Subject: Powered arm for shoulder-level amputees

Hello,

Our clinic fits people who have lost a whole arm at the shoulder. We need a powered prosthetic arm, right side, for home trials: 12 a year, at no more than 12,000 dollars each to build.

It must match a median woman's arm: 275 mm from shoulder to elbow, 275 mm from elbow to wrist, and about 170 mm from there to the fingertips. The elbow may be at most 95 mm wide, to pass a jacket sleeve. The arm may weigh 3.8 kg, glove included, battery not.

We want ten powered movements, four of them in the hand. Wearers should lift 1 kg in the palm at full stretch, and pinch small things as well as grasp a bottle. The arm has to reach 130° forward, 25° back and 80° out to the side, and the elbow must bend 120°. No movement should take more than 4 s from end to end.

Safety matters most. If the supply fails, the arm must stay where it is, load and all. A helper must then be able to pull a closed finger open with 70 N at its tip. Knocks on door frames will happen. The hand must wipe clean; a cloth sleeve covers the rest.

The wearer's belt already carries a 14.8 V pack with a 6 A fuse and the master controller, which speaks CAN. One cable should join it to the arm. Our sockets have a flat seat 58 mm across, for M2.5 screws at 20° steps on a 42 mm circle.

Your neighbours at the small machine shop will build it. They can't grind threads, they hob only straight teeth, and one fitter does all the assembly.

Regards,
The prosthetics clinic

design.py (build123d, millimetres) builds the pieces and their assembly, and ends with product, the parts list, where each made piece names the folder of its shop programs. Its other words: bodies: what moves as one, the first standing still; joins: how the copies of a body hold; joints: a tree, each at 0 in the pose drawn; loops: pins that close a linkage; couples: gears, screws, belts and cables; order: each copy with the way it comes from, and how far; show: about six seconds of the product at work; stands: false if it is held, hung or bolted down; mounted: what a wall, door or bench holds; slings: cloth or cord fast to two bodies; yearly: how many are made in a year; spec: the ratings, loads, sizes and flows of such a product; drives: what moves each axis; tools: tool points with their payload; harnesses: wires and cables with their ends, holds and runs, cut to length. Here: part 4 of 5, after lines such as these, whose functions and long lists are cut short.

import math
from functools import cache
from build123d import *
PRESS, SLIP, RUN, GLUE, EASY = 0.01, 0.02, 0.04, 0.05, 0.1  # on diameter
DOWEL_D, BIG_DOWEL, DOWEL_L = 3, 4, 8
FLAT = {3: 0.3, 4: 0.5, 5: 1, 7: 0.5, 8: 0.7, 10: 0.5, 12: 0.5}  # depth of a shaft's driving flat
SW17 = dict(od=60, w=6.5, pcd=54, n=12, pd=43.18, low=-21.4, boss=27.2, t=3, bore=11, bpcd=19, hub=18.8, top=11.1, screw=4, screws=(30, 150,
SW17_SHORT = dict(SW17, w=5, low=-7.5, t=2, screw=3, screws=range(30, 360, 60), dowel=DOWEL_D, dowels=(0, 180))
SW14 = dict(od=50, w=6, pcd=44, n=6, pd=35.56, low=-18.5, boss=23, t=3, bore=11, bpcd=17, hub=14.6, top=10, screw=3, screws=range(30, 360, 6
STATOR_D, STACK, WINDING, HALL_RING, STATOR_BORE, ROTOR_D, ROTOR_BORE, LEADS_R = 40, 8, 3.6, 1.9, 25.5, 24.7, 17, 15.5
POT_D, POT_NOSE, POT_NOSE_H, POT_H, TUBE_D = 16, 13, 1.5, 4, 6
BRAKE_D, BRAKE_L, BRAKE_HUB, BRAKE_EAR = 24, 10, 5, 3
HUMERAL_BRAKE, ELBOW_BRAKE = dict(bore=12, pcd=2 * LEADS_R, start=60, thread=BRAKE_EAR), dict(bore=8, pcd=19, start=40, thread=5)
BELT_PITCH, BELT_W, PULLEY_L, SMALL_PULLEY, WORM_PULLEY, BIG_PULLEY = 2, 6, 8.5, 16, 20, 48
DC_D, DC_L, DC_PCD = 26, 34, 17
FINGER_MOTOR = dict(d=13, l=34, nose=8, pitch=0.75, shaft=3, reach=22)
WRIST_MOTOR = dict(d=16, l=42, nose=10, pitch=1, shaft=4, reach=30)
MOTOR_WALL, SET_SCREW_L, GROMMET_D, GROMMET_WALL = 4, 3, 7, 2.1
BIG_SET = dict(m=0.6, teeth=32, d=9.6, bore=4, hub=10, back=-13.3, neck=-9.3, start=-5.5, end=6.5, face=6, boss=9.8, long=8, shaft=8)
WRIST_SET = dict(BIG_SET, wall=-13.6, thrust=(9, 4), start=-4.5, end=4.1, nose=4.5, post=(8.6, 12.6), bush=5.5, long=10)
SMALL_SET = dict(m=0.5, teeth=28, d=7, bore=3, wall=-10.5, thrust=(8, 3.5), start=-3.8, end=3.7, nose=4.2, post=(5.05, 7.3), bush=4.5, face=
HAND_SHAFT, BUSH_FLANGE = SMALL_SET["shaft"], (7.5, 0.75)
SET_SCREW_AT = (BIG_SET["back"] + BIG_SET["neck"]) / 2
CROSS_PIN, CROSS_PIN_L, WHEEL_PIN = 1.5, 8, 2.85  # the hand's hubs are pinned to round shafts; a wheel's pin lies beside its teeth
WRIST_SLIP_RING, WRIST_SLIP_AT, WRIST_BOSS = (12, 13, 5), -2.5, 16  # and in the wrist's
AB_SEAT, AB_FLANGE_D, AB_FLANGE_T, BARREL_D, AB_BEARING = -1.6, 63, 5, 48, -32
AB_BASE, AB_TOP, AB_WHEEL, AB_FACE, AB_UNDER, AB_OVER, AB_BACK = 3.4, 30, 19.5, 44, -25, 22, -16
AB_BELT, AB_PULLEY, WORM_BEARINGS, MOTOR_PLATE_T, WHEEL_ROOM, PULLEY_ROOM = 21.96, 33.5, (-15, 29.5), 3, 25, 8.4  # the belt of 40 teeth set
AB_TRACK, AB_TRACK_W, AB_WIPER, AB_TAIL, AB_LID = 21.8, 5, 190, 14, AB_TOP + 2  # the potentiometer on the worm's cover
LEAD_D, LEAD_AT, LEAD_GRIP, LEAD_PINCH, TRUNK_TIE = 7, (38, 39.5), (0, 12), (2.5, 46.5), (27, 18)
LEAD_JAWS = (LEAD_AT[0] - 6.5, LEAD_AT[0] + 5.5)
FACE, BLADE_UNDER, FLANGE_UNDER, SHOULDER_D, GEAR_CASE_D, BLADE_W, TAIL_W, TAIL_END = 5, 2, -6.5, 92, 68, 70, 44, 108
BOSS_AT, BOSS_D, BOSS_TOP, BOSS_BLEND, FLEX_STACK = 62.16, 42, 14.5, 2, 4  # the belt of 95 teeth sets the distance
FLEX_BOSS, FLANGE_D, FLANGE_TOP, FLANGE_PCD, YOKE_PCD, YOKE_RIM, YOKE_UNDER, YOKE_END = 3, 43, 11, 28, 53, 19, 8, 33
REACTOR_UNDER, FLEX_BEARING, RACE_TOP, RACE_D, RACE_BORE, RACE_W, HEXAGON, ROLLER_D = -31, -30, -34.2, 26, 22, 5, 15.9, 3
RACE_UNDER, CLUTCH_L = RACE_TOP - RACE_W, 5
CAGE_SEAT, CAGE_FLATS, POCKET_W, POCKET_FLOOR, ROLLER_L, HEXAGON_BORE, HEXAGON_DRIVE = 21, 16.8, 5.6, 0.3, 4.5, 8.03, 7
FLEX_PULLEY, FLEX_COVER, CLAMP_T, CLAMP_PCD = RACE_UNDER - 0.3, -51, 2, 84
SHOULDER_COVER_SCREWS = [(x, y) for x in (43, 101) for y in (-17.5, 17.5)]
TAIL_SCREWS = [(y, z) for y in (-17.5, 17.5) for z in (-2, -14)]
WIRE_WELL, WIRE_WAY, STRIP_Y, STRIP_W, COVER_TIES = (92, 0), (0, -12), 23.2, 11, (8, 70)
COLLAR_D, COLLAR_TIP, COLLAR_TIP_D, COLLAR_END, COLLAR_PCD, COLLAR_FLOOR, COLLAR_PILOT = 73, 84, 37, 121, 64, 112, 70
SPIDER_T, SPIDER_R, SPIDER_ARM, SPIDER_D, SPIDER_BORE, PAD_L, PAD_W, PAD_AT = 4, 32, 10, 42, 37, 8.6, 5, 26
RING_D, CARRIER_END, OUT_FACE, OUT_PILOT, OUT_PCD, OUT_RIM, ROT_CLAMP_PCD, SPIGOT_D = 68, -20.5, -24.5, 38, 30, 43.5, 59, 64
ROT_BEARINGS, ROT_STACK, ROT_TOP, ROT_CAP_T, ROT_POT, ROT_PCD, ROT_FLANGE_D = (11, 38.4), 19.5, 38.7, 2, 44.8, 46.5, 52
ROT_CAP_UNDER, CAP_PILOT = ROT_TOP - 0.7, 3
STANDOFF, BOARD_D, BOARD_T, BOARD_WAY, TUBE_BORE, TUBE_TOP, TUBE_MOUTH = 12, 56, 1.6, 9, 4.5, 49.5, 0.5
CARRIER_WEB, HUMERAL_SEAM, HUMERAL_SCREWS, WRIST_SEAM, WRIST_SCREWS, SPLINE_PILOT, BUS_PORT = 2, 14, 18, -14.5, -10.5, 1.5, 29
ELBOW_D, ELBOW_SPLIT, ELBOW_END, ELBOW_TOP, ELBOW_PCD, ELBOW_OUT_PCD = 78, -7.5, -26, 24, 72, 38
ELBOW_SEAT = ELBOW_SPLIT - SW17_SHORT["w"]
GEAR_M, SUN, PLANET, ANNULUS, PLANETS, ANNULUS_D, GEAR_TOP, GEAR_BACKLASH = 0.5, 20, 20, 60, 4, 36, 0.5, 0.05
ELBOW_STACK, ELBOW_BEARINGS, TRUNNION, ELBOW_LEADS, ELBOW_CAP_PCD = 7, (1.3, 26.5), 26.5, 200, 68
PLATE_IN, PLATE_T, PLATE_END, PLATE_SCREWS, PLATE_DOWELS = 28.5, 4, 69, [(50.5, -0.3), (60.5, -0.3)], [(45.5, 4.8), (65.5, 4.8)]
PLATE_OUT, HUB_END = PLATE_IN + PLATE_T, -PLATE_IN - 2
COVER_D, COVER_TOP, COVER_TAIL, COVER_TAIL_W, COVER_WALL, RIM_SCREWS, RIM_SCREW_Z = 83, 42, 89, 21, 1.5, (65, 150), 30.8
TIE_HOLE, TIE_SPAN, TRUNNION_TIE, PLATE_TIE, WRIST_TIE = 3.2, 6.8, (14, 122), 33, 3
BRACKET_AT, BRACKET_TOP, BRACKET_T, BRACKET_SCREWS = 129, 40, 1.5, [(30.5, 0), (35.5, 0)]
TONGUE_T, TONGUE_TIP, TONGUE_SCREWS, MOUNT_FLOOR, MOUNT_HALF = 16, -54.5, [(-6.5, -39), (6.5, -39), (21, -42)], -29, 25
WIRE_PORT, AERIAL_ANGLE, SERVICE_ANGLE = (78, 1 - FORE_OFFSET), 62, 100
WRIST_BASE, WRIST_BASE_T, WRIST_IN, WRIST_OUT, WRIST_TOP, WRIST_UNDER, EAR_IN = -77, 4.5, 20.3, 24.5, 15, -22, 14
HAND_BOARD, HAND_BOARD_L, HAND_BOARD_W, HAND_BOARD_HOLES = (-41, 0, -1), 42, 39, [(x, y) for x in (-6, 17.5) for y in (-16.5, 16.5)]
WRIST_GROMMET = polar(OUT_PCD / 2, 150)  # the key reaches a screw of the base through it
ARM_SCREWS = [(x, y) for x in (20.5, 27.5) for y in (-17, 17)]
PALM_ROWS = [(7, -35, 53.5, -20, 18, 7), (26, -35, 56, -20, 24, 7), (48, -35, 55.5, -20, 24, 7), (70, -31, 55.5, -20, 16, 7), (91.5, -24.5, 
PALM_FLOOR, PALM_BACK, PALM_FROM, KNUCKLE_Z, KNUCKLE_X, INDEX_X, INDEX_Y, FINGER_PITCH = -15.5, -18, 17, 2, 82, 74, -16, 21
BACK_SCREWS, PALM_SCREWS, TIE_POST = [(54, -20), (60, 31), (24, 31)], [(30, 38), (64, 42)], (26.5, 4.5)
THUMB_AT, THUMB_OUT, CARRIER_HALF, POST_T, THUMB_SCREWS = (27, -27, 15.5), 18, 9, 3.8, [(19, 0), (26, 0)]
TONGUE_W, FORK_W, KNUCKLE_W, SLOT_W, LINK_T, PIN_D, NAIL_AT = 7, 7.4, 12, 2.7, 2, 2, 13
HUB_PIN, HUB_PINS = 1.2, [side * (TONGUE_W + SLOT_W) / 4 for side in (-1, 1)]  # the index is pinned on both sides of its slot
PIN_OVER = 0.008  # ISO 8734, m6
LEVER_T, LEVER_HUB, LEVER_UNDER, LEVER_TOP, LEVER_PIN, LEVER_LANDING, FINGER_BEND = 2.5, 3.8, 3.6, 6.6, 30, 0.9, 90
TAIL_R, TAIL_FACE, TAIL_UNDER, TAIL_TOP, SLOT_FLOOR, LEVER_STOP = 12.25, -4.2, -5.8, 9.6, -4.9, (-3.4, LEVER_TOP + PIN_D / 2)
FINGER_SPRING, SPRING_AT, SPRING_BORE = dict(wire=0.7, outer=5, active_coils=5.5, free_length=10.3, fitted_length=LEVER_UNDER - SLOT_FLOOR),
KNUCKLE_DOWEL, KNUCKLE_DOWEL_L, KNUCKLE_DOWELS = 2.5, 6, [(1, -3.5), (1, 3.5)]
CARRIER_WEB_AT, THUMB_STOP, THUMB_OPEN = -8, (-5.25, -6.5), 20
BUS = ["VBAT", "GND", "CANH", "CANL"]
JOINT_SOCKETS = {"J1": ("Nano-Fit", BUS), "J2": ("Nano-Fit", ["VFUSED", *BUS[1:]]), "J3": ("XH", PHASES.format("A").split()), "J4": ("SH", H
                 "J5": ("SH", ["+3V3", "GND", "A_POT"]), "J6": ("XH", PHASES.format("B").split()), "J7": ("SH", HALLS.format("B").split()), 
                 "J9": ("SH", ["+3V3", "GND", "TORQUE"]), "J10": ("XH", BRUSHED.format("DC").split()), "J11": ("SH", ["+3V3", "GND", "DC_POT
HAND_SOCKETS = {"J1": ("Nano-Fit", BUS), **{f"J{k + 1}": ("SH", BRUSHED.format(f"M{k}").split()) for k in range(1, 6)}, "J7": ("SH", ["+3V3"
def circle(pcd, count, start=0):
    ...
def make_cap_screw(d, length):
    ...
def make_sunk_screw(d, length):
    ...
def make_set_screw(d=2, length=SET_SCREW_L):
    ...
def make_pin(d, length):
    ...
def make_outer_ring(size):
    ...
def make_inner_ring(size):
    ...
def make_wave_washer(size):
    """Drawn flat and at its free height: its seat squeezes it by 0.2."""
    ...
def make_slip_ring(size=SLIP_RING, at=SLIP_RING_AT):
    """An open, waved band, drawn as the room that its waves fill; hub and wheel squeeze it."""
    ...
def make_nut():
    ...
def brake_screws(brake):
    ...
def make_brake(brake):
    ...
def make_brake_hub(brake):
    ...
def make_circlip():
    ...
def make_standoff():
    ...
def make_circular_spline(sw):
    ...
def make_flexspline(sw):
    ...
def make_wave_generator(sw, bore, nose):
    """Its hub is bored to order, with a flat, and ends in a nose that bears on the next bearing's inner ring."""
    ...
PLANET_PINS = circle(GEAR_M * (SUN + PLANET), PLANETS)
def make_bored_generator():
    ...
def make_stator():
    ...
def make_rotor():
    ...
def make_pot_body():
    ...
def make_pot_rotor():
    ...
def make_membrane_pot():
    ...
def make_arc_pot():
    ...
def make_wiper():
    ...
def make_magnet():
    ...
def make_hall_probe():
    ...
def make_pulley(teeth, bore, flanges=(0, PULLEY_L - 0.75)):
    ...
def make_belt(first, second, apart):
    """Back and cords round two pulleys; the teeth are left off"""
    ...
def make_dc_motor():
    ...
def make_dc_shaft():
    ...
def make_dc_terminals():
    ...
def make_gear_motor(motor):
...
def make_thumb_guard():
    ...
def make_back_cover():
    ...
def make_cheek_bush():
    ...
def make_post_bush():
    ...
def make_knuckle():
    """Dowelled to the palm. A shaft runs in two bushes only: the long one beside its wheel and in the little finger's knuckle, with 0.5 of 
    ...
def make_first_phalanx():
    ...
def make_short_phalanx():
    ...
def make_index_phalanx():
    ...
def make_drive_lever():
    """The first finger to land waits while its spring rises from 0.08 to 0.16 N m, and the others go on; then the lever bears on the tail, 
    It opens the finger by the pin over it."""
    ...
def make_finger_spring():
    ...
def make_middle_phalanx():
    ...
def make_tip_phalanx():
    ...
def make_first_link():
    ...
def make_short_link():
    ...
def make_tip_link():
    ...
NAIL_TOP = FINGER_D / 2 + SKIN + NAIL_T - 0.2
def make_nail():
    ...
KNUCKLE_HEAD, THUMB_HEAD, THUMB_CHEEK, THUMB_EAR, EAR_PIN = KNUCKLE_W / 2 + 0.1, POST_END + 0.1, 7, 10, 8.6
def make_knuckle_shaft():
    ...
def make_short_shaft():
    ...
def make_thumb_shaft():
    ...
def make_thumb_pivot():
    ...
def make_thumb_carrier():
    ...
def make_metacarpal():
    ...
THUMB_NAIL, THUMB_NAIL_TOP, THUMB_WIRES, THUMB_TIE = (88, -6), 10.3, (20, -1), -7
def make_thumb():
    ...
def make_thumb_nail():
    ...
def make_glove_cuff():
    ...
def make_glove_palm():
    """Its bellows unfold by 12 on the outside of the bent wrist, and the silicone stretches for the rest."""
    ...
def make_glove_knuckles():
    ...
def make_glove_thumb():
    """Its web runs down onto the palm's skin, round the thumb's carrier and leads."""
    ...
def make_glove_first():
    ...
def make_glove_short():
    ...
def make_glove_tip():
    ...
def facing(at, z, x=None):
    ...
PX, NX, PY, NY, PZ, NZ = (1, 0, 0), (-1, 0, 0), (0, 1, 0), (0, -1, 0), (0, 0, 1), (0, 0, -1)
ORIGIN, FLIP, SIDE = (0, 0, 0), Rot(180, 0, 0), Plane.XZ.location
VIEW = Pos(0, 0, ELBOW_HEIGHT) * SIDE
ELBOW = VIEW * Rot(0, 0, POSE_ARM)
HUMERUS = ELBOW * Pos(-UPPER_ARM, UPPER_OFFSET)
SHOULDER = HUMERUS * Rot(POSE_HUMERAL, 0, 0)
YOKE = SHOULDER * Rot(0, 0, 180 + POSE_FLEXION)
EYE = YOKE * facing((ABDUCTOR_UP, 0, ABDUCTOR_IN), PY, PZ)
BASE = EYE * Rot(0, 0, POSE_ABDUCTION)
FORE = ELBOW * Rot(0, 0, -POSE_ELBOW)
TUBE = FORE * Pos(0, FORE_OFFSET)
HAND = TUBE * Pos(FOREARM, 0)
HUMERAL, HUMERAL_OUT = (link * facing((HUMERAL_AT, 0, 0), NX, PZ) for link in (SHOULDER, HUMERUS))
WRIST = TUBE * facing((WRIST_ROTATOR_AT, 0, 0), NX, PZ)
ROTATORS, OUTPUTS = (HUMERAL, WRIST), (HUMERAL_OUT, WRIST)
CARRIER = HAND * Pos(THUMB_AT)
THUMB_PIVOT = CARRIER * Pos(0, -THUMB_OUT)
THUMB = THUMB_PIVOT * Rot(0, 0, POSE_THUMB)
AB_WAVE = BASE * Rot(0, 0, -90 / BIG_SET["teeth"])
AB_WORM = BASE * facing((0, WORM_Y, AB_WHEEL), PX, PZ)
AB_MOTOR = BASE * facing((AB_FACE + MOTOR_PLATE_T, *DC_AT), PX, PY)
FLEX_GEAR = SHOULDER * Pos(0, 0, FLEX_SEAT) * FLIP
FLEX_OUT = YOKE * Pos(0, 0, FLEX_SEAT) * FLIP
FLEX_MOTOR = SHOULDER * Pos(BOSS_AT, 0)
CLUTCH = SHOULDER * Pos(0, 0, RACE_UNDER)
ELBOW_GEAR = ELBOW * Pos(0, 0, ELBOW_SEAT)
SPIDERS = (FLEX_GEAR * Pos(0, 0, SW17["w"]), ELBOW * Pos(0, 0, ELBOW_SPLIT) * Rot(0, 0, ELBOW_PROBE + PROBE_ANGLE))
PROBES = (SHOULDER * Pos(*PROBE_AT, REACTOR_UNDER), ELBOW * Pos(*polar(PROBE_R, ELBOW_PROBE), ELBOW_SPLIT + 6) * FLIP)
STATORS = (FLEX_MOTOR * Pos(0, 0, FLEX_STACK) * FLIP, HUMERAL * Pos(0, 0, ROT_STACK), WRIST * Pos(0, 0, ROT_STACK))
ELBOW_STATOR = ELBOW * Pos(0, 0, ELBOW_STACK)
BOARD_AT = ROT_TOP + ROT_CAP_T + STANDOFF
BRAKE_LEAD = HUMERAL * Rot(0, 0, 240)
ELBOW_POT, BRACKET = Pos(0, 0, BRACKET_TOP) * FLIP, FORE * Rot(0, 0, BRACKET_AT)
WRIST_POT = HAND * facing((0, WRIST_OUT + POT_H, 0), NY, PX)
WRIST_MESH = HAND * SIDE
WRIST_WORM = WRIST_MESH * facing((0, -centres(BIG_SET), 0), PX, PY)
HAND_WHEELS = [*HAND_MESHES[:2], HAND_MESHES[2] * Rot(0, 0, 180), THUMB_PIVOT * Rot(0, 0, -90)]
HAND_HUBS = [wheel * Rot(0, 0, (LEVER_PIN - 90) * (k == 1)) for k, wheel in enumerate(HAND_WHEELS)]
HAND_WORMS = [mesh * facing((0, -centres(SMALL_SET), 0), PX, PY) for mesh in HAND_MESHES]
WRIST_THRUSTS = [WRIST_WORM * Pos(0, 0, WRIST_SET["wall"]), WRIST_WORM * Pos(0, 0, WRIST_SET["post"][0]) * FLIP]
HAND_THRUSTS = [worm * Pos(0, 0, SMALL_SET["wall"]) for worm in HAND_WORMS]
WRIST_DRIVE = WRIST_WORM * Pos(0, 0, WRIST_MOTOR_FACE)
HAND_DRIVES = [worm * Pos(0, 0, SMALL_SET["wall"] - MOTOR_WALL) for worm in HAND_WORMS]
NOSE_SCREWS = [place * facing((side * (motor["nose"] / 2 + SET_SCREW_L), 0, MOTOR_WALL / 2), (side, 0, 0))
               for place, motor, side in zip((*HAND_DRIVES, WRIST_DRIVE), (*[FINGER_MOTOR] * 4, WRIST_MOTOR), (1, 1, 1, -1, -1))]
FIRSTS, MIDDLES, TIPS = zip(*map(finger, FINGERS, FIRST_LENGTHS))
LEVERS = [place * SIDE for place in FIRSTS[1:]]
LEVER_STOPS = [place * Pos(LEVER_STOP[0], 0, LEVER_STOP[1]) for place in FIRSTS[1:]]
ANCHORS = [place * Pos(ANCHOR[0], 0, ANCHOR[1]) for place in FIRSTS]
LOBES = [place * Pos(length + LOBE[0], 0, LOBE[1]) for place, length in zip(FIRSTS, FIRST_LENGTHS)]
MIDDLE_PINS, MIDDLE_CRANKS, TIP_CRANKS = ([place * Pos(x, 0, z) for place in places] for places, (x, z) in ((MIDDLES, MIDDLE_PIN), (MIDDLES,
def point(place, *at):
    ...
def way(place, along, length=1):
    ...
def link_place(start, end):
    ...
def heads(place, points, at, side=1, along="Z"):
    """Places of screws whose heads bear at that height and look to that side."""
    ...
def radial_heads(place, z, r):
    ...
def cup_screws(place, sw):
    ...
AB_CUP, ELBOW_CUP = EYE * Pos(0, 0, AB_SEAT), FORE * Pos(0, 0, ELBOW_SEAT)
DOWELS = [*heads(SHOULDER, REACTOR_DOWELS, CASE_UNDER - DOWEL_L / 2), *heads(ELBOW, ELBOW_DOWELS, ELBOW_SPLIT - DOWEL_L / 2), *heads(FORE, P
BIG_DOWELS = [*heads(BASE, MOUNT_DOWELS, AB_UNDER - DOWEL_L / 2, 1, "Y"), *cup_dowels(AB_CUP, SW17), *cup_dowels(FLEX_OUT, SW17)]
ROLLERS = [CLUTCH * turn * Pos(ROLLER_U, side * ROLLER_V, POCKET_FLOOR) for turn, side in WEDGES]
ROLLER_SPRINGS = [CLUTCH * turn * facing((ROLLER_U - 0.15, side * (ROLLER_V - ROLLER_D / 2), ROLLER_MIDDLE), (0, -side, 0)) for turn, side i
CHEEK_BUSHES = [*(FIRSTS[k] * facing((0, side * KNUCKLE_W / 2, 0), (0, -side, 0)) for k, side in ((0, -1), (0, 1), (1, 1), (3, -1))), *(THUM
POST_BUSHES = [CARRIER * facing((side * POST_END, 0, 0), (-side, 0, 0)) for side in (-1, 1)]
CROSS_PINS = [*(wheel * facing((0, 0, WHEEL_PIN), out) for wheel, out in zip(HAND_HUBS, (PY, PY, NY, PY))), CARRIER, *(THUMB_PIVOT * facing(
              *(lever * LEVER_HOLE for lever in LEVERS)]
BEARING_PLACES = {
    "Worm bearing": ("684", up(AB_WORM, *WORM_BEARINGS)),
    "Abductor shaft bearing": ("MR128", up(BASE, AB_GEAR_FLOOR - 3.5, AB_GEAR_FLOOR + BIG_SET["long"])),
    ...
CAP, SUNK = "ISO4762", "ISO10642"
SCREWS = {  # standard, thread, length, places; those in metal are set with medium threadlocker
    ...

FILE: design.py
    "Elbow cup screw": (CAP, 3, 8, cup_screws(ELBOW_CUP, SW17_SHORT)),
    "Yoke screw": (CAP, 4, 12, heads(YOKE, YOKE_SCREWS, FLANGE_TOP)),
    "Shoulder clamp screw": (SUNK, 2.5, 6, heads(SHOULDER, circle(CLAMP_PCD, 6, 30), FACE + CLAMP_T)),
    "Shoulder spider screw": (CAP, 3, 10, heads(FLEX_GEAR, circle(SW17["pcd"], 4), 0, -1)),
    "Reactor screw": (SUNK, 3, 12, heads(SHOULDER, REACTOR_SCREWS, REACTOR_UNDER, -1)),
    "Clutch screw": (SUNK, 3, 8, heads(CLUTCH, [(0, 0)], -CLUTCH_L - CLAMP_T, -1)),
    "Shoulder cover screw": (CAP, 2.5, 8, heads(SHOULDER, SHOULDER_COVER_SCREWS, REACTOR_UNDER - 3, -1)),
    "Tail screw": (CAP, 4, 12, heads(SHOULDER, TAIL_SCREWS, COLLAR_FLOOR, 1, "X")),
    "Collar screw": (CAP, 3, 10, heads(SHOULDER, COLLAR_SCREWS, TAIL_END, -1, "X")),
    "Control housing screw": (SUNK, 2.5, 5, radial_heads(HUMERAL, HUMERAL_SCREWS, RING_D / 2 + 1)),
    "Rotator spline screw": (CAP, 3, 12, [head for place in ROTATORS for head in heads(place, circle(SW14["pcd"], 6), -CARRIER_WEB, -1)]),
    "Rotator cup screw": (CAP, 3, 8, [head for place in OUTPUTS for head in cup_screws(place, SW14)]),
    "Rotator clamp screw": (SUNK, 2.5, 8, [head for place in ROTATORS for head in heads(place, circle(ROT_CLAMP_PCD, 6, 15), ROT_CLAMP, -1)]),
    "Motor cap screw": (CAP, 2.5, 6, [head for place in ROTATORS for head in heads(place, circle(ROT_PCD, 3, 30), ROT_TOP + ROT_CAP_T)]),
    "Humeral brake screw": (SUNK, 2, 6, heads(HUMERAL, brake_screws(HUMERAL_BRAKE), ROT_TOP + ROT_CAP_T)),
    "Board screw": (CAP, 2.5, 6, [head for place in ROTATORS for head in heads(place, circle(ROT_PCD, 3, 90), BOARD_AT + BOARD_T)]),
    "Humeral mount screw": (CAP, 3, 10, heads(HUMERAL_OUT, circle(OUT_PCD, 6), MOUNT_FLOOR, -1)),
    "Tongue screw": (CAP, 4, 30, heads(HUMERAL_OUT, TONGUE_SCREWS, ELBOW_SPLIT - 6, -1, "X")),
    "Elbow spider screw": (CAP, 3, 8, heads(ELBOW_GEAR, circle(SW17["pcd"], 4), 0, -1)),
    "Elbow ring screw": (SUNK, 2.5, 25, heads(ELBOW, ELBOW_SCREWS, ELBOW_END - CLAMP_T, -1)),
    "Elbow cap screw": (SUNK, 2.5, 8, heads(ELBOW, circle(ELBOW_CAP_PCD, 4), ELBOW_TOP + 2)),
    "Elbow brake screw": (SUNK, 2, 10, heads(ELBOW, brake_screws(ELBOW_BRAKE), PLATE_OUT)),
    "Bracket screw": (SUNK, 2, 12, heads(BRACKET, BRACKET_SCREWS, BRACKET_TOP)),
    "Elbow output screw": (SUNK, 3, 12, heads(FORE, circle(ELBOW_OUT_PCD, 6), -PLATE_OUT, -1)),
    "Plate screw": (SUNK, 4, 10, [*heads(FORE, PLATE_SCREWS, PLATE_OUT), *heads(FORE, PLATE_SCREWS, -PLATE_OUT, -1)]),
    "Elbow cover screw": (SUNK, 2, 6, [FORE * head for side in (1, -1) for head in rim_screws(side)]),
    "Centre screw": (SUNK, 3, 16, heads(FORE, [(0, 0)], -COVER_TOP, -1)),
    "Forearm screw": (SUNK, 2.5, 6, radial_heads(WRIST, WRIST_SCREWS, RING_D / 2)),
    "Panel screw": (SUNK, 2, 4, [TUBE * head for head in panel_screws()]),
    "Wrist base screw": (CAP, 3, 12, heads(HAND, BASE_SCREWS, WRIST_BASE + WRIST_BASE_T, 1, "X")),
    "Hand board screw": (CAP, 2, 5, heads(HAND, HAND_BOARD_SCREWS, HAND_BOARD[2] + BOARD_T)),
    "Wrist cover screw": (SUNK, 2, 12, heads(HAND, [WRIST_COVER_SCREWS[0][0]], WRIST_COVER_SCREWS[0][2])),
    "Wrist back screw": (SUNK, 2, 8, heads(HAND, [WRIST_COVER_SCREWS[1][0]], WRIST_COVER_SCREWS[1][2], -1)),
    "Hand screw": (SUNK, 2.5, 8, heads(HAND, ARM_SCREWS, PALM_BACK, -1)),
    "Knuckle screw": (SUNK, 2, 6, heads(HAND, FINGER_SCREWS, PALM_BACK, -1)),
    "Back screw": (SUNK, 2, 5, heads(HAND, BACK_SCREWS, PALM_ROWS[0][3], -1)),
    "Palm screw": (CAP, 2, 5, heads(HAND, PALM_SCREWS, PALM_FLOOR + 2.5)),
    "Thumb guard screw": (CAP, 2, 6, heads(CARRIER, [GUARD_SCREW], GUARD_FOOT + GUARD_T)),
    "Thumb screw": (CAP, 2, 6, heads(THUMB, THUMB_SCREWS, THUMB_CHEEK + 1.5)),
    "Nail screw": (SUNK, 2, 8, [*(head for tip in TIPS for head in heads(tip, [(NAIL_AT, 0)], -NAIL_TOP, -1)), *heads(THUMB, [THUMB_NAIL], THUMB_NAIL_TOP)]),
}


def each(places, piece):
    return [place * piece for place in places]


def screws(name):
    standard, d, length, places = SCREWS[name]
    return each(places, (make_cap_screw if standard == CAP else make_sunk_screw)(d, length))


def outer(name):
    return each(BEARING_PLACES[name][1], make_outer_ring(BEARING_PLACES[name][0]))


def inner(name):
    return each(BEARING_PLACES[name][1], make_inner_ring(BEARING_PLACES[name][0]))


def pins(places, length):
    return each([place * facing((0, -length / 2, 0), PY) for place in places], make_pin(PIN_D + PIN_OVER, length))


if __name__ == "__main__":
    assembly = Compound(children=[
        BASE * make_harness_mount(),  # Harness mount-1
        BASE * make_mount_guard(),  # Mount guard-1
        BASE * make_worm_housing(),  # Worm housing-1
        BASE * make_worm_cover(),  # Worm cover-1
        BASE * make_motor_plate(),  # Motor plate-1
        BASE * make_lead_clamp(),  # Lead clamp-1
        BASE * facing((LEAD_JAWS[1], *LEAD_PINCH), PX) * make_nut(),  # Pinch nut-1
        BASE * Pos(0, 0, AB_LID) * make_arc_pot(),  # Abductor potentiometer-1
        AB_MOTOR * make_dc_motor(),  # Abductor motor-1
        AB_MOTOR * make_dc_shaft(),  # Abductor motor shaft-1
        AB_MOTOR * Rot(0, 0, 180) * make_dc_terminals(),  # Abductor motor terminals-1
        AB_MOTOR * make_motor_boot(),  # Motor boot-1
        AB_WORM * Pos(0, 0, AB_PULLEY + 0.5) * make_pulley(WORM_PULLEY, 4, (0,)),  # Abductor pulley-1
        BASE * facing((AB_PULLEY + 0.5 + PULLEY_L, *DC_AT), NX, PY) * make_pulley(SMALL_PULLEY, 4, (0,)),  # Motor pulley-1
        BASE * facing((AB_PULLEY + 0.5, WORM_Y, AB_WHEEL), PX, PY) * make_belt(WORM_PULLEY, SMALL_PULLEY, AB_BELT),  # Abductor belt-1
        AB_WORM * Pos(0, 0, WORM_BEARINGS[0]) * make_worm_shaft(),  # Worm shaft-1
        AB_WORM * FLIP * make_abductor_worm(),  # Abductor worm-1
        AB_WORM * FLIP * facing((BIG_SET["bore"] / 2 - FLAT[4] + SET_SCREW_L, 0, SET_SCREW_AT), PX) * make_set_screw(),  # Set screw-1
        AB_WAVE * Pos(0, 0, AB_WHEEL) * make_large_worm_wheel(),  # Large worm wheel-1
        AB_WAVE * Pos(0, 0, AB_SEAT) * make_abductor_shaft(),  # Abductor shaft-1
        AB_WAVE * Pos(0, 0, AB_SEAT) * make_wave_generator(SW17, 8, 1.5),  # Abductor wave generator-1
        BASE * Pos(0, 0, AB_SEAT) * make_circular_spline(SW17),  # Abductor circular spline-1
        EYE * Pos(0, 0, AB_SEAT) * make_flexspline(SW17),  # Abductor flexspline-1
        BASE * make_abductor_barrel(),  # Abductor barrel-1
        EYE * make_abductor_hub(),  # Abductor hub-1
        *each([EYE, EYE * FLIP], make_pivot_cap()),  # Pivot cap
        YOKE * make_yoke(),  # Yoke-1
        *each([YOKE * Pos(*WIPER_AT, FACE + CLAMP_T + 0.5), EYE * Pos(*AB_WIPER_AT, AB_LID + 0.5)], make_wiper()),  # Wiper
        YOKE * make_shoulder_hub(),  # Shoulder hub-1
        SHOULDER * make_shoulder_housing(),  # Shoulder housing-1
        SHOULDER * make_shoulder_clamp(),  # Shoulder clamp-1
        SHOULDER * make_membrane_pot(),  # Membrane potentiometer-1
        SHOULDER * make_reactor_plate(),  # Reactor plate-1
        SHOULDER * make_shoulder_cover(),  # Shoulder cover-1
        SHOULDER * make_shoulder_collar(),  # Shoulder collar-1
        FLEX_GEAR * make_circular_spline(SW17),  # Shoulder circular spline-1
        FLEX_OUT * make_flexspline(SW17),  # Shoulder flexspline-1
        FLEX_GEAR * make_wave_generator(SW17, 8, 0.5),  # Shoulder wave generator-1
        *each(SPIDERS, make_spider()),  # Spider
        *each([place * Rot(0, 0, 90 * k) * Pos(PAD_AT, side * (SPIDER_ARM + PAD_W) / 2) for place in SPIDERS for k in range(4) for side in (-1, 1)], make_elastic_pad()),  # Elastic pad
        *each([magnet for place in SPIDERS for magnet in heads(place, MAGNETS, SPIDER_T - 2)], make_magnet()),  # Magnet
        *each(PROBES, make_hall_probe()),  # Torque sensor
        *each(DOWELS, make_pin(DOWEL_D, DOWEL_L)),  # Dowel
        *each(BIG_DOWELS, make_pin(BIG_DOWEL, DOWEL_L)),  # Large dowel
        *each([FLEX_MOTOR * Pos(0, 0, FLEX_STACK + 8.5), ELBOW * Pos(0, 0, ELBOW_BEARINGS[1] + 4)], make_wave_washer("684")),  # Small wave washer
        *each(ROTATORS, Pos(0, 0, ROT_BEARINGS[1] + 4) * make_wave_washer("6700")),  # Rotator wave washer
        SHOULDER * make_flexor_shaft(),  # Flexor shaft-1
        CLUTCH * make_clutch_race(),  # Clutch race-1
        CLUTCH * make_clutch_hexagon(),  # Clutch hexagon-1
        CLUTCH * make_clutch_cage(),  # Clutch cage-1
        CLUTCH * make_clutch_washer(),  # Clutch washer-1
        *each(ROLLERS, make_pin(ROLLER_D, ROLLER_L)),  # Clutch roller
        *each(ROLLER_SPRINGS, make_roller_spring()),  # Roller spring
        SHOULDER * Pos(0, 0, FLEX_PULLEY) * FLIP * make_pulley(BIG_PULLEY, CAGE_SEAT),  # Clutch pulley-1
        FLEX_MOTOR * Pos(0, 0, FLEX_PULLEY) * FLIP * make_pulley(SMALL_PULLEY, 5, (0,)),  # Rotor pulley-1
        SHOULDER * Pos(0, 0, FLEX_PULLEY) * FLIP * make_belt(BIG_PULLEY, SMALL_PULLEY, BOSS_AT),  # Shoulder belt-1
        FLEX_MOTOR * make_flexor_rotor_shaft(),  # Flexor rotor shaft-1
        *each(STATORS, make_stator()),  # Stator
        *each(STATORS, make_rotor()),  # Rotor
        ELBOW_STATOR * make_stator(),  # Elbow stator-1
        ELBOW_STATOR * make_rotor(),  # Elbow rotor-1
        HUMERAL * Pos(0, 0, ROT_CAP_UNDER) * make_brake(HUMERAL_BRAKE),  # Humeral brake-1
        HUMERAL * Pos(0, 0, ROT_STACK + STACK) * make_brake_hub(HUMERAL_BRAKE),  # Humeral brake hub-1
        ELBOW * Pos(0, 0, ELBOW_BEARINGS[1]) * make_brake(ELBOW_BRAKE),  # Elbow brake-1
        ELBOW_STATOR * Pos(0, 0, STACK + 1) * make_brake_hub(ELBOW_BRAKE),  # Elbow brake hub-1
        HUMERAL * make_control_housing(),  # Control housing-1
        HUMERAL * facing((0, 0.4 - RING_D / 2, BUS_PORT), NY) * make_grommet(),  # Grommet-1
        HAND * facing((WRIST_MOTOR_FACE, *WRIST_GROMMET), PX, NY) * make_grommet(slit=True),  # Split grommet-1
        SHOULDER * facing((*WIRE_WELL, REACTOR_UNDER), NZ) * make_well_bush(),  # Well bush-1
        SHOULDER * facing((TAIL_END, *WIRE_WAY), PX) * make_tail_bush(),  # Tail bush-1
        *each([*ROTATORS, BRAKE_LEAD], Pos(LEADS_R, 0, ROT_TOP + ROT_CAP_T) * make_lead_bush()),  # Lead bush
        ELBOW * Pos(*ELBOW_WAY, PLATE_OUT) * make_elbow_bush(),  # Elbow bush-1
        TUBE * make_port_bush(),  # Port bush-1
        HAND * facing((WRIST_BASE + WRIST_BASE_T, 0, 0), PX, PZ) * make_wrist_bush(),  # Wrist bush-1
        HUMERAL * make_humeral_carrier(),  # Humeral carrier-1
        HUMERAL * make_humeral_clamp(),  # Humeral clamp-1
        WRIST * make_wrist_carrier(),  # Wrist carrier-1
        WRIST * make_wrist_clamp(),  # Wrist clamp-1
        *each(ROTATORS, make_motor_housing()),  # Motor housing
        *each(ROTATORS, make_motor_cap()),  # Motor cap

        *each(ROTATORS, make_rotator_shaft()),  # Rotator shaft
        *each(ROTATORS, Pos(0, 0, -1) * make_circlip()),  # Circlip
        *each(ROTATORS, make_circular_spline(SW14)),  # Rotator circular spline
        *each(ROTATORS, make_wave_generator(SW14, 10, 1)),  # Rotator wave generator
        *each(OUTPUTS, make_flexspline(SW14)),  # Rotator flexspline
        *each(OUTPUTS, make_rotator_hub()),  # Rotator hub
        *each(OUTPUTS, make_sensor_tube()),  # Sensor tube
        *each([*(place * Pos(0, 0, ROT_POT) for place in ROTATORS), FORE * ELBOW_POT, WRIST_POT], make_pot_body()),  # Potentiometer
        *each([*(place * Pos(0, 0, ROT_POT) for place in OUTPUTS), ELBOW * ELBOW_POT, WRIST_POT], make_pot_rotor()),  # Potentiometer rotor
        *each([post for place in ROTATORS for post in heads(place, circle(ROT_PCD, 3, 90), ROT_TOP + ROT_CAP_T)], make_standoff()),  # Standoff
        *each(ROTATORS, Pos(0, 0, BOARD_AT) * make_joint_board()),  # Joint board
        HUMERAL_OUT * make_humeral_mount(),  # Humeral mount-1
        HUMERAL_OUT * make_wire_saddle(),  # Wire saddle-1
        ELBOW * make_elbow_housing(),  # Elbow housing-1
        ELBOW * make_elbow_ring(),  # Elbow ring-1
        ELBOW * make_elbow_clamp(),  # Elbow clamp-1
        ELBOW * make_elbow_cap(),  # Elbow cap-1
        ELBOW * make_elbow_rotor_shaft(),  # Elbow rotor shaft-1
        ELBOW * Pos(0, 0, ELBOW_SPLIT + 0.3) * make_sun_gear(),  # Sun gear-1
        *each([ELBOW * Pos(*at, ELBOW_SPLIT) * Rot(0, 0, 180 / PLANET) for at in PLANET_PINS], make_planet_gear()),  # Planet gear
        *each(heads(ELBOW_GEAR, PLANET_PINS, 0), make_pin(3, 12)),  # Planet pin
        ELBOW * Pos(0, 0, GEAR_TOP - GEAR_W) * make_ring_gear(),  # Ring gear-1
        ELBOW_GEAR * make_planet_carrier(),  # Planet carrier-1
        ELBOW_GEAR * make_bored_generator(),  # Elbow wave generator-1
        ELBOW_GEAR * make_circular_spline(SW17_SHORT),  # Elbow circular spline-1
        FORE * Pos(0, 0, ELBOW_SEAT) * make_flexspline(SW17_SHORT),  # Elbow flexspline-1
        FORE * make_elbow_hub(),  # Elbow hub-1
        FORE * make_inner_plate(),  # Inner plate-1
        FORE * make_outer_plate(),  # Outer plate-1
        BRACKET * make_sensor_bracket(),  # Sensor bracket-1
        FORE * make_inner_cover(),  # Inner cover-1
        FORE * make_outer_cover(),  # Outer cover-1
        TUBE * make_forearm_frame(),  # Forearm frame-1
        TUBE * make_forearm_panel(),  # Forearm panel-1
        TUBE * Rot(AERIAL_ANGLE, 0, 0) * make_aerial_cap(),  # Aerial cap-1
        TUBE * Rot(SERVICE_ANGLE, 0, 0) * make_service_cap(),  # Service cap-1
        WRIST * make_wrist_ring(),  # Wrist ring-1
        HAND * make_wrist_support(),  # Wrist support-1
        HAND * Pos(HAND_BOARD) * make_hand_board(),  # Hand board-1
        WRIST_DRIVE * make_gear_motor(WRIST_MOTOR),  # Wrist motor-1
        WRIST_DRIVE * make_gear_motor_shaft(WRIST_MOTOR),  # Wrist motor shaft-1
        WRIST_WORM * make_wrist_worm(),  # Wrist worm-1
        WRIST_MESH * make_wrist_worm_wheel(),  # Wrist worm wheel-1
        WRIST_MESH * make_wrist_wheel_hub(),  # Wrist wheel hub-1
        WRIST_MESH * make_slip_ring(WRIST_SLIP_RING, WRIST_SLIP_AT),  # Wrist tolerance ring-1
        *each(WRIST_THRUSTS, make_thrust_seat(WRIST_SET)),  # Wrist thrust bearing
        *each(WRIST_THRUSTS, make_thrust_washer(WRIST_SET)),  # Wrist thrust washer
        WRIST_WORM * make_worm_bush(WRIST_SET),  # Wrist worm bush-1
        HAND * facing((0, -WRIST_OUT, 0), PY, PX) * make_wrist_shaft(),  # Wrist shaft-1
        HAND * make_output_arm(),  # Output arm-1
        HAND * make_wrist_cover(),  # Wrist cover-1
        HAND * make_wrist_back_cover(),  # Wrist back cover-1
        HAND * make_palm_frame(),  # Palm frame-1
        HAND * make_palm_cover(),  # Palm cover-1
        HAND * make_back_cover(),  # Back cover-1
        *each(HAND_DRIVES, make_gear_motor(FINGER_MOTOR)),  # Hand motor
        *each(HAND_DRIVES, make_gear_motor_shaft(FINGER_MOTOR)),  # Hand motor shaft
        *each(HAND_WORMS, make_small_worm()),  # Small worm
        *each(HAND_WHEELS, make_small_worm_wheel()),  # Small worm wheel
        *each(HAND_HUBS, make_wheel_hub()),  # Wheel hub
        *each(NOSE_SCREWS, make_set_screw()),  # Nose screw
        *each(CROSS_PINS, Pos(0, 0, -CROSS_PIN_L / 2) * make_pin(CROSS_PIN + SLIP, CROSS_PIN_L)),  # Cross pin
        *each(heads(FIRSTS[0], [(0, y) for y in HUB_PINS], -CROSS_PIN_L / 2), make_pin(HUB_PIN + SLIP, CROSS_PIN_L)),  # Hub pin
        *each(CHEEK_BUSHES, make_cheek_bush()),  # Cheek bush
        *each(POST_BUSHES, make_post_bush()),  # Post bush
        *each(HAND_HUBS, make_slip_ring()),  # Tolerance ring
        *each(LEVERS, make_drive_lever()),  # Drive lever
        *each(FIRSTS[1:], Pos(SPRING_AT, 0, SLOT_FLOOR) * make_finger_spring()),  # Finger spring
        *each(heads(HAND, FINGER_DOWELS, PALM_BACK), make_pin(KNUCKLE_DOWEL, KNUCKLE_DOWEL_L)),  # Knuckle dowel
        *each(HAND_THRUSTS, make_thrust_seat(SMALL_SET)),  # Hand thrust bearing
        *each(HAND_THRUSTS, make_thrust_washer(SMALL_SET)),  # Hand thrust washer
        *each(HAND_WORMS, make_worm_bush(SMALL_SET, BUSH_FLANGE)),  # Hand worm bush
        FIRSTS[0] * facing((0, -KNUCKLE_HEAD, 0), PY, PZ) * make_short_shaft(),  # Short shaft-1
        THUMB_PIVOT * facing((0, 0, THUMB_EAR), NZ, PX) * make_thumb_pivot(),  # Thumb pivot-1
        FIRSTS[3] * facing((0, KNUCKLE_HEAD, 0), NY, PX) * Rot(0, 0, LEVER_PIN) * make_knuckle_shaft(),  # Knuckle shaft-1
        *each(FIRSTS, make_knuckle()),  # Knuckle
        FIRSTS[0] * make_index_phalanx(),  # Index phalanx-1
        *each(FIRSTS[1:3], make_first_phalanx()),  # First phalanx
        FIRSTS[3] * make_short_phalanx(),  # Little phalanx-1
        *each(MIDDLES, make_middle_phalanx()),  # Middle phalanx
        *each(TIPS, make_tip_phalanx()),  # Tip phalanx
        *each(map(link_place, ANCHORS[1:3], MIDDLE_CRANKS[1:3]), make_first_link()),  # First link
        *each(map(link_place, ANCHORS[::3], MIDDLE_CRANKS[::3]), make_short_link()),  # Short link
        *each(map(link_place, LOBES, TIP_CRANKS), make_tip_link()),  # Tip link
        *pins([*(place for places in zip(ANCHORS, MIDDLE_PINS, MIDDLE_CRANKS, TIPS) for place in places), CARRIER * Pos(-6.5, *THUMB_STOP) * Rot(0, 0, 90)], 12),  # Long pin
        *pins([*(place for places in zip(LOBES, TIP_CRANKS) for place in places), *LEVER_STOPS], 6),  # Short pin
        *each(TIPS, make_nail()),  # Nail
        CARRIER * facing((-THUMB_HEAD, 0, 0), PX, PZ) * make_thumb_shaft(),  # Thumb shaft-1
        CARRIER * make_thumb_carrier(),  # Thumb carrier-1
        CARRIER * make_thumb_guard(),  # Thumb guard-1
        THUMB * make_metacarpal(),  # Metacarpal-1
        THUMB * make_thumb(),  # Thumb-1
        THUMB * make_thumb_nail(),  # Thumb nail-1
        HAND * make_glove_cuff(),  # Glove cuff-1
        HAND * make_glove_palm(),  # Glove palm-1
        HAND * make_glove_knuckles(),  # Glove knuckles-1
        THUMB * make_glove_thumb(),  # Glove thumb-1
        *each(FIRSTS[1:3], make_glove_first()),  # Glove first
        *each(FIRSTS[::3], make_glove_short()),  # Glove short
        *each(TIPS, make_glove_tip()),  # Glove tip
        *outer("Worm bearing"),  # Worm bearing outer
        *inner("Worm bearing"),  # Worm bearing inner
        *outer("Abductor shaft bearing"),  # Abductor shaft bearing outer
        *inner("Abductor shaft bearing"),  # Abductor shaft bearing inner
        *outer("Abductor main bearing"),  # Abductor main bearing outer
        *inner("Abductor main bearing"),  # Abductor main bearing inner
        *outer("Abductor pivot bearing"),  # Abductor pivot bearing outer
        *inner("Abductor pivot bearing"),  # Abductor pivot bearing inner
        *outer("Shoulder main bearing"),  # Shoulder main bearing outer
        *inner("Shoulder main bearing"),  # Shoulder main bearing inner
        *outer("Flange bearing"),  # Flange bearing outer
        *inner("Flange bearing"),  # Flange bearing inner
        *outer("Flexor shaft bearing"),  # Flexor shaft bearing outer
        *inner("Flexor shaft bearing"),  # Flexor shaft bearing inner
        *outer("Boss bearing"),  # Boss bearing outer
        *inner("Boss bearing"),  # Boss bearing inner
        *outer("Pulley bearing"),  # Pulley bearing outer
        *inner("Pulley bearing"),  # Pulley bearing inner
        *outer("Rotator main bearing"),  # Rotator main bearing outer
        *inner("Rotator main bearing"),  # Rotator main bearing inner
        *outer("Rotator shaft bearing"),  # Rotator shaft bearing outer
        *inner("Rotator shaft bearing"),  # Rotator shaft bearing inner
        *outer("Elbow main bearing"),  # Elbow main bearing outer
        *inner("Elbow main bearing"),  # Elbow main bearing inner
        *outer("Planet carrier bearing"),  # Planet carrier bearing outer
        *inner("Planet carrier bearing"),  # Planet carrier bearing inner
        *outer("Elbow rotor bearing"),  # Elbow rotor bearing outer
        *inner("Elbow rotor bearing"),  # Elbow rotor bearing inner
        *outer("Elbow cap bearing"),  # Elbow cap bearing outer
        *inner("Elbow cap bearing"),  # Elbow cap bearing inner
        *outer("Trunnion bearing"),  # Trunnion bearing outer
        *inner("Trunnion bearing"),  # Trunnion bearing inner
        *outer("Wrist bearing"),  # Wrist bearing outer
        *inner("Wrist bearing"),  # Wrist bearing inner
        *screws("Mount screw"),  # Mount screw
        *screws("Guard screw"),  # Guard screw
        *screws("Worm cover screw"),  # Worm cover screw
        *screws("Lead clamp screw"),  # Lead clamp screw
        *screws("Pinch screw"),  # Pinch screw
        *screws("Motor screw"),  # Motor screw
        *screws("Motor plate screw"),  # Motor plate screw
        *screws("Barrel screw"),  # Barrel screw
        *screws("Rear pivot screw"),  # Rear pivot screw
        *screws("Front pivot screw"),  # Front pivot screw
        *screws("Cup screw"),  # Cup screw
        *screws("Elbow cup screw"),  # Elbow cup screw
        *screws("Yoke screw"),  # Yoke screw
        *screws("Shoulder clamp screw"),  # Shoulder clamp screw
        *screws("Shoulder spider screw"),  # Shoulder spider screw
        *screws("Reactor screw"),  # Reactor screw
        *screws("Clutch screw"),  # Clutch screw
        *screws("Shoulder cover screw"),  # Shoulder cover screw
        *screws("Tail screw"),  # Tail screw
        *screws("Collar screw"),  # Collar screw
        *screws("Control housing screw"),  # Control housing screw
        *screws("Rotator spline screw"),  # Rotator spline screw
        *screws("Rotator cup screw"),  # Rotator cup screw
        *screws("Rotator clamp screw"),  # Rotator clamp screw
        *screws("Motor cap screw"),  # Motor cap screw
        *screws("Humeral brake screw"),  # Humeral brake screw
        *screws("Board screw"),  # Board screw
        *screws("Humeral mount screw"),  # Humeral mount screw
        *screws("Tongue screw"),  # Tongue screw
        *screws("Elbow spider screw"),  # Elbow spider screw
        *screws("Elbow ring screw"),  # Elbow ring screw
        *screws("Elbow cap screw"),  # Elbow cap screw
        *screws("Elbow brake screw"),  # Elbow brake screw
        *screws("Bracket screw"),  # Bracket screw
        *screws("Elbow output screw"),  # Elbow output screw
        *screws("Plate screw"),  # Plate screw
        *screws("Elbow cover screw"),  # Elbow cover screw
        *screws("Centre screw"),  # Centre screw
        *screws("Forearm screw"),  # Forearm screw
        *screws("Panel screw"),  # Panel screw
        *screws("Wrist base screw"),  # Wrist base screw
        *screws("Hand board screw"),  # Hand board screw
        *screws("Wrist cover screw"),  # Wrist cover screw
        *screws("Wrist back screw"),  # Wrist back screw
        *screws("Hand screw"),  # Hand screw
        *screws("Knuckle screw"),  # Knuckle screw
        *screws("Back screw"),  # Back screw
        *screws("Palm screw"),  # Palm screw
        *screws("Thumb guard screw"),  # Thumb guard screw
        *screws("Thumb screw"),  # Thumb screw
        *screws("Nail screw"),  # Nail screw
    ])


# Supply: 14.8 V (16.8 when full) and the CAN bus come from the pack on the wearer's belt, whose switch and 6 A fuse stop the arm and so close both brakes.
# Lifting the payload on all four large axes at once takes 5.9 A with the brakes; the pack's master controller reads every motor's current, and holds their sum to that.
# On each joint board a 5 A fuse guards the trunk that leaves it, and one of 0.5 A the brake's thin leads. CANH and CANL are a twisted pair throughout, and so are the abductor's brush leads.
# Each board steps down its own 3.3 V, 0.1 A, and its drivers sleep unless its controller holds ENABLE high.
# Motor currents are held to what the plugs bear: 3 A on the five large axes, 1 A on the wrist flexor, 0.7 A in the hand.
# Joint board-1: abductor motor and encoder (J10) and potentiometer (J11), flexor motor, Halls, potentiometer and torque sensor (J6 to J9), humeral motor, Halls, potentiometer (J3 to J5) and brake (J12).
# Joint board-2: elbow motor, Halls, potentiometer and torque sensor (J6 to J9) and brake (J12), wrist rotator's motor, Halls and potentiometer (J3 to J5).
# Hand board: wrist flexor's motor and encoder (J2) and potentiometer (J7), the hand's four motors and encoders (J3 to J6), which find their zero at low current on their open stops.

def strands(size, amps, colours):
    return [(f"{size} {colour}", amps) for colour in colours.split()]


def bus_wires(size, amps, pair):
    return strands(size, amps, "red black") + strands(pair, 0.05, "white green")


PHASE_WIRES = strands("AWG24 PTFE", 2.7, "yellow blue brown")
SENSOR_WIRES = strands("AWG30 PTFE", 0.02, "red black white grey violet")
ENCODER_COLOURS = "orange brown white grey"
HAND_WIRES, WRIST_WIRES = (strands("AWG30 PTFE", amps, "red black") + strands("AWG30 PTFE", 0.02, ENCODER_COLOURS) for amps in (0.7, 1))
BRAKE_WIRES = strands("AWG30 PTFE", 0.25, "red blue")
ONWARD = ["VFUSED>VBAT", *BUS[1:]]
ABDUCTOR_WIRES = strands("AWG24 PTFE", 2.8, "red black") + strands("AWG28 PTFE", 0.02, ENCODER_COLOURS)
BOARDS = {"Joint board-1": JOINT_SOCKETS, "Joint board-2": JOINT_SOCKETS, "Hand board-1": HAND_SOCKETS}
UPPER_NODE, FORE_NODE, HAND_NODE = BOARDS
STATOR_TOP = STACK + WINDING + HALL_RING


def site(place, at, **ways):
    return {"at": point(place, *at), **{key: way(place, along) for key, along in ways.items()}}


def led(place, *points):
    return [point(place, *at) for at in points]


def plug(board, ref, **more):
    return {"board": board, "ref": ref, "keyed": "marked sleeve", **more}


def leads(on, place, at, out, row, pitch=0.75):
    return {"on": on, "by": "lead", "pitch": pitch, **site(place, at, out=out, row=row)}


def stator_leads(k):
    """Where the phases leave a stator, and where its Hall sensors' wires do."""
    return [leads(f"Stator-{k}", STATORS[k - 1], (LEADS_R + side, 0, STATOR_TOP), PZ, PY, pitch) for side, pitch in ((1.2, 1.05), (-1.2, 0.75))]


def hand_leads(k):
    """Those of the index's motor are dressed flat across its end, clear of the wrist's worm."""
    at, out = ((FINGER_MOTOR["d"] / 2, 0, 0.5 - FINGER_MOTOR["l"]), PX) if k == 1 else ((0, 0, -FINGER_MOTOR["l"]), NZ)
    return leads(f"Hand motor-{k}", HAND_DRIVES[k - 1], at, out, PY)


def tie(on, place, at, along, **more):
    return {"tie": on, **site(place, at, along=along), **more}


def stuck(by, on, place, at, along, **more):
    return {"by": by, "on": on, **site(place, at, along=along), **more}


def wires(nets, start, end, kinds, taken=0):
    return [[net, f"{start}.{k + taken}", f"{end}.{k}", *kind] for k, (net, kind) in enumerate(zip(nets, kinds), 1)]


def pigtail(name, after, start, end, kinds, *via, **holds):
    """A unit's own leads, crimped into the plug of its board."""
    return {"name": name, "after": after, "ends": {"unit": start, "board": end}, "holds": holds, "runs": [["unit", *via, "board"]],
            "wires": wires(BOARDS[end["board"]][end["ref"]][1], "unit", "board", kinds)}


def rotator_harnesses(k, name):
    place, board, (coil, hall) = ROTATORS[k - 1], f"Joint board-{k}", stator_leads(k + 1)
    return [
        pigtail(f"{name} phases", board, coil, plug(board, "J3", fitted_in_place=True), PHASE_WIRES, 59, *led(place, (17.5, -1, 54), (17.5, -3, 67), (14.5, -11, 72))),
        pigtail(f"{name} Halls", board, hall, plug(board, "J4", fitted_in_place=True), SENSOR_WIRES, 55, *led(place, (14.5, -1.5, 54), (12, -4, 64), (6, -8, 67))),
        pigtail(f"{name} potentiometer", board, leads(f"Potentiometer-{k}", place * Rot(0, 0, 20), (POT_D / 2, 0, ROT_POT + 2), PX, PY), plug(board, "J5"), SENSOR_WIRES,
                50, *led(place, (14, 2.3, 54), (9, 1, 62), (-2, -6, 66))),
    ]


SHOULDER_WIRED = "Wiper-2"  # these leads are long enough to plug in with the upper arm held 45 off its collar
ELBOW_PORT = ELBOW * Rot(0, 0, ELBOW_LEADS)
FORE_PLUGS = {"lower": "J1", "phases": "J6", "halls": "J7", "torque": "J9", "brake": "J12"}
HARNESSES = [
    {"name": "Shoulder trunk", "after": SHOULDER_WIRED,
     "ends": {"pack": {"by": "open", **site(VIEW, (355, 16, -20), out=(0.56, 0.83, 0))},
              "jacket": {"by": "strip", **site(BASE, (LEAD_AT[0], LEAD_GRIP[0] - 7, LEAD_AT[1]), along=NY)},
              "motor": leads("Abductor motor terminals-1", AB_MOTOR, (7, -DC_D / 2 - 6, 6), PX, PZ, 1.05),
              "bus": plug(UPPER_NODE, "J1", fitted_in_place=True), "drive": plug(UPPER_NODE, "J10", fitted_in_place=True),
              "track": leads("Abductor potentiometer-1", BASE, (AB_TAIL, AB_TRACK, AB_LID + 0.4), PX, PY), "angle": plug(UPPER_NODE, "J11", fitted_in_place=True)},
     "holds": {"boot": site(VIEW, (378.5, 50.5, -20), along=(0.56, 0.83, 0)),
               "clamp": {"by": "Lead clamp-1", **site(BASE, (LEAD_AT[0], sum(LEAD_GRIP) / 2, LEAD_AT[1]), along=NY)},
               "front": tie("Lead clamp-1", BASE, (*TRUNK_TIE, AB_TOP + 7), PY), "base": tie("Lead clamp-1", BASE, (LEAD_AT[0], AB_OVER + 5.2, -1.5), NZ),
               **{name: tie("Shoulder cover-1", SHOULDER, (x, 0, FLEX_COVER - 4.5), PX, after="Shoulder cover-1") for name, x in zip(("axis", "tail"), COVER_TIES)},
               "fork": site(SHOULDER, (COLLAR_FLOOR - 2, 0, -15), along=PX)},
     "runs": [{"via": ["pack", 42, "boot"], "cover": "grey shrink"},
              {"via": ["boot", 358, *led(VIEW, (408, 101, -20), (415, 150, -20), (391, 197, 10), (366, 235, 10), (321, 257, 40), (291, 270, 40), (261, 258, 60)), "clamp"], "cover": "braid"},
              ["clamp", 13, "jacket", 55, *led(BASE, (32, -17, 39.5), (27, -8, 38)), "front", 55, *led(BASE, (30, 29, 30)), "base"],
              ["motor", 45, *led(BASE, (50, 26, 5), (43, 29, 12)), "base"], ["track", 55, *led(BASE, (20, 24, 32), (26, 26, 26), (34, 26, 12)), "base"],
              {"via": ["base", 235, *led(BASE, (22, 31, -18), (-20, 36, -4), (-75, 28, 8)), *led(SHOULDER, (-30, 0, -62)), "axis", 65, "tail"], "cover": "braid"},
              ["tail", 75, *led(SHOULDER, (88, 0, -50), (92, 0, -30), (97, 0, -17)), "fork"],
              ["fork", 75, *led(HUMERAL, (-14, -12, 67), (-23, -14, 64), (-26, -7, 72)), "bus"], ["fork", 80, "drive"], ["fork", 80, "angle"]],
     "cables": [{"kind": "4x0.75 robot cable", "d": LEAD_D, "from": "pack", "to": "jacket",
                 "cores": [[net, str(k), str(k), size.split()[-1], amps] for k, (net, (size, amps)) in enumerate(zip(BUS, bus_wires("", 6, "")), 1)]}],
     "wires": wires(BUS, "jacket", "bus", bus_wires("AWG20 PTFE", 6, "AWG26 PTFE")) + wires(JOINT_SOCKETS["J10"][1], "motor", "drive", ABDUCTOR_WIRES)
     + wires(JOINT_SOCKETS["J11"][1], "track", "angle", SENSOR_WIRES)},
    pigtail("Flexor phases", SHOULDER_WIRED, stator_leads(1)[0], plug(UPPER_NODE, "J6"), PHASE_WIRES, 115, *led(SHOULDER, (86, 4, -16), (104, 4, -12), (115, 10, -14))),
    pigtail("Flexor Halls", SHOULDER_WIRED, stator_leads(1)[1], plug(UPPER_NODE, "J7"), SENSOR_WIRES, 120, *led(SHOULDER, (84, -5, -19), (96, -5, -11), (106, -1, -9), (118, 6, -12))),
    pigtail("Torque sensor", SHOULDER_WIRED, leads("Torque sensor-1", SHOULDER, (PROBE_AT[0] + 3, PROBE_AT[1], REACTOR_UNDER - 2), PX, PY), plug(UPPER_NODE, "J9"), SENSOR_WIRES,
            20, "first", 40, *led(SHOULDER, (62, 12, -32)), "second", 130, *led(SHOULDER, (89, 3, -30), (92, 6, -12), (106, 2, -7), (118, 7, 2)),
            **{name: stuck("tape", "Reactor plate-1", SHOULDER, (x, 10, REACTOR_UNDER - 0.9), PX) for name, x in (("first", 38), ("second", 76))}),
    pigtail("Flexor potentiometer", SHOULDER_WIRED, leads("Membrane potentiometer-1", SHOULDER, (COLLAR_FLOOR + 1, STRIP_Y + 2, FACE + 0.25), PX, PY), plug(UPPER_NODE, "J8"), SENSOR_WIRES, 80),
    *rotator_harnesses(1, "Humeral"),
    pigtail("Humeral brake", UPPER_NODE, leads("Humeral brake-1", BRAKE_LEAD, (BRAKE_D / 2, 0, ROT_CAP_UNDER - 3.5), PX, PY), plug(UPPER_NODE, "J12"), BRAKE_WIRES,
            60, *led(BRAKE_LEAD, (16, 0, 40), (22, 0, 47), (30, 0, 53), (28, 1, 64))),
    {"name": "Elbow trunk", "after": SHOULDER_WIRED,
     "ends": {"upper": plug(UPPER_NODE, "J2", fitted_in_place=True), "motor": leads("Elbow stator-1", ELBOW_STATOR * Rot(0, 0, ELBOW_LEADS), (LEADS_R, 0, STATOR_TOP), PZ, PY, 1.05),
              "coil": leads("Elbow brake-1", ELBOW_PORT * Rot(0, 0, -45), (BRAKE_D / 2, 0, ELBOW_TOP - 2), PX, PY), "probe": leads("Torque sensor-2", PROBES[1], (0, 0, -4), NZ, PY),
              **{name: plug(FORE_NODE, ref, fitted_in_place=True, after="Forearm screw-4") for name, ref in FORE_PLUGS.items()}},
     "holds": {"port": {"by": "Grommet-1", **site(HUMERAL, (0, -35, BUS_PORT), along=NY)},
               "saddle": tie("Wire saddle-1", HUMERAL_OUT, (PLATE_OUT + 3.1, 2, -35), NZ, after="Wire saddle-1"),
               "trunnion": tie("Elbow cap-1", ELBOW * Rot(0, 0, TRUNNION_TIE[1]), (TRUNNION_TIE[0], 0, PLATE_OUT + 2.7), NY, after="Inner plate-1"),
               "plate": tie("Inner plate-1", FORE, (PLATE_TIE, 0, PLATE_OUT + 2.7), PX, after="Plate screw-2"),
               "cap": site(ELBOW_PORT, (LEADS_R, 0, ELBOW_TOP - 0.3), along=PZ), "fork": site(TUBE, (86, -6, 8), along=(0.5, 0.2, -0.85))},
     "runs": [{"via": ["upper", 88, *led(HUMERAL, (-9, -9, 73), (-7, -20, 69), (-3, -31, 58), (0, -30, 44), (0, -27, 33)), "port"], "cover": "twisted"},
              ["port", 180, *led(HUMERUS, (147, -46, 0), (150, -54, 15), (135, -48, 20), (134, -29, 32), (144, -13, 40), (164, -1, 41), (188, 4, 40)), "saddle"],
              ["saddle", 48, "trunnion"], ["motor", 3.2, "cap", 32, *led(ELBOW, (-14.6, -5.3, 31), (-15, 2, 36)), "trunnion"],
              ["coil", 17, *led(ELBOW_PORT, (14.5, -6, 21.5)), "cap"], ["probe", 32, *led(ELBOW_PORT, (23, 7, 17), (20, 2, 21.5)), "cap"],
              ["trunnion", 75, *led(FORE, (-8, 19, 36), (10, 16, 36)), "plate", 76, *led(TUBE, (72, -12.5, 35), (78, -12, 29), (81, -9, 16)), "fork"],
              *(["fork", 45, end] for end in FORE_PLUGS)],
     "wires": wires(ONWARD, "upper", "lower", bus_wires("AWG22 silicone", 5, "AWG26 silicone")) + wires(JOINT_SOCKETS["J6"][1], "motor", "phases", PHASE_WIRES)
     + wires(JOINT_SOCKETS["J7"][1], "motor", "halls", SENSOR_WIRES, len(PHASE_WIRES)) + wires(JOINT_SOCKETS["J9"][1], "probe", "torque", SENSOR_WIRES)
     + wires(JOINT_SOCKETS["J12"][1], "coil", "brake", BRAKE_WIRES)},
    pigtail("Elbow potentiometer", "Potentiometer-3", leads("Potentiometer-3", FORE * Rot(0, 0, -20), (POT_D / 2, 0, BRACKET_TOP - BRACKET_T - 0.9), PX, PY), plug(FORE_NODE, "J8"), SENSOR_WIRES,
            138, *led(FORE, (20, -7, 39), (40, -5, 39), (70, -4, 37), (79, -2.5, 29)), *led(TUBE, (88, -10, 14), (100, 4, 0))),
    *rotator_harnesses(2, "Wrist"),
    {"name": "Wrist trunk", "after": "Hand board screw-4",
     "ends": {"upper": plug(FORE_NODE, "J2"), "lower": plug(HAND_NODE, "J1", fitted_in_place=True)},
     "holds": {"base": tie("Wrist bush-1", HAND, (WRIST_BASE + WRIST_BASE_T + WRIST_TIE, 0, 0), PX)},
     "runs": [{"via": ["upper", 141, *led(WRIST, (-7, 0, 76), (0, 0, 66), (0, 0, 48), (0, 0, 10), (0, 0, -26)), "base"], "cover": "sleeve"},
              {"via": ["base", 48, *led(HAND, (-64.5, -5, 4), (-64, -11, 16), (-61, -6, 25)), "lower"], "cover": "twisted"}],
     "wires": wires(ONWARD, "upper", "lower", bus_wires("AWG22 PTFE", 3.9, "AWG26 PTFE"))},
    pigtail("Wrist flexor", "Hand board screw-4", leads("Wrist motor-1", WRIST_DRIVE, (0, 0, -WRIST_MOTOR["l"]), NZ, PY), plug(HAND_NODE, "J2"), WRIST_WIRES,
            55, *led(HAND, (-67, 5, -9), (-65, 9, 4), (-56, 9, 13))),
    pigtail("Wrist angle", "Potentiometer-4", leads("Potentiometer-4", WRIST_POT, (-POT_D / 2, 0, POT_H / 2), NX, PY), plug(HAND_NODE, "J7"), SENSOR_WIRES,
            50, *led(HAND, (-20, 27, 5), (-25, 23, 13), (-25, 13, 14))),

    {"name": "Hand trunk", "after": "Hand screw-4",
     "ends": {**{f"motor {k}": hand_leads(k) for k in (1, 2, 3)}, **{f"drive {k}": plug(HAND_NODE, f"J{k + 2}") for k in (1, 2, 3)}},
     "holds": {"wrist": {"by": "Split grommet-1", "after": "Split grommet-1", **site(HAND, (WRIST_MOTOR_FACE + 1, *WRIST_GROMMET), along=PX)}, "palm": tie("Palm frame-1", HAND, (TIE_POST[0], TIE_POST[1] - 4, 3), PX)},
     "runs": [*([f"drive {k}", length, "wrist"] for k, length in enumerate((26, 34, 40), 1)), ["wrist", 58, *led(HAND, (2, -9, 11), (16, -5, 6)), "palm"],
              ["palm", 32, *led(HAND, (34, -3, 5), (30, -6, 7)), "motor 1"], ["palm", 35, *led(HAND, (33, 5, 0), (29, 11, -4)), "motor 2"],
              ["palm", 52, *led(HAND, (35, 6, 6), (35, 22, 5), (40, 28, 5)), "motor 3"]],
     "wires": [wire for k in (1, 2, 3) for wire in wires(HAND_SOCKETS[f"J{k + 2}"][1], f"drive {k}", f"motor {k}", HAND_WIRES)]},
    pigtail("Thumb flexor", "Hand screw-4", hand_leads(4), plug(HAND_NODE, "J6"), HAND_WIRES,
            60, *led(THUMB, (57, -6, 0), (48, -1.8, 0), (26, -1.8, 0)), "thumb", 100, *led(HAND, (30, -47, 0), (27, -34, 2), (28, -22, 5), (33, -8, 8), (34, 4, 8)), "palm",
            61, *led(HAND, (14, 7, 6), (0, 4, 12), (-11, 2, 9)), "wrist", 46,
            thumb=tie("Thumb-1", THUMB, (THUMB_WIRES[0], 0, THUMB_TIE), PZ), palm=tie("Palm frame-1", HAND, (TIE_POST[0], TIE_POST[1] + 3.2, 3), PX),
            wrist=tie("Wrist support-1", HAND, (WRIST_COVER_X, 8, 9.5), PY)),
]


# ---------------------------------------------------------------- the product

def copies(text):
    """Names of copies: "Yoke, Pin:2, Screw:1-6"; a bare name is the only copy, or all of a row of screws."""
    names = []
    for item in text.split(", "):
        name, _, span = item.partition(":")
        first, _, last = (span or f"1-{len(SCREWS[name][3]) if name in SCREWS else 1}").partition("-")
        names += [name] if name[0] == "@" else [f"{name}-{k}" for k in range(int(first), int(last or first) + 1)]
    return names


def made(material, finish, names):
    return {name: {"folder": name.lower().replace(" ", "_"), "material": material, "finish": finish} for name in names.split(", ")}
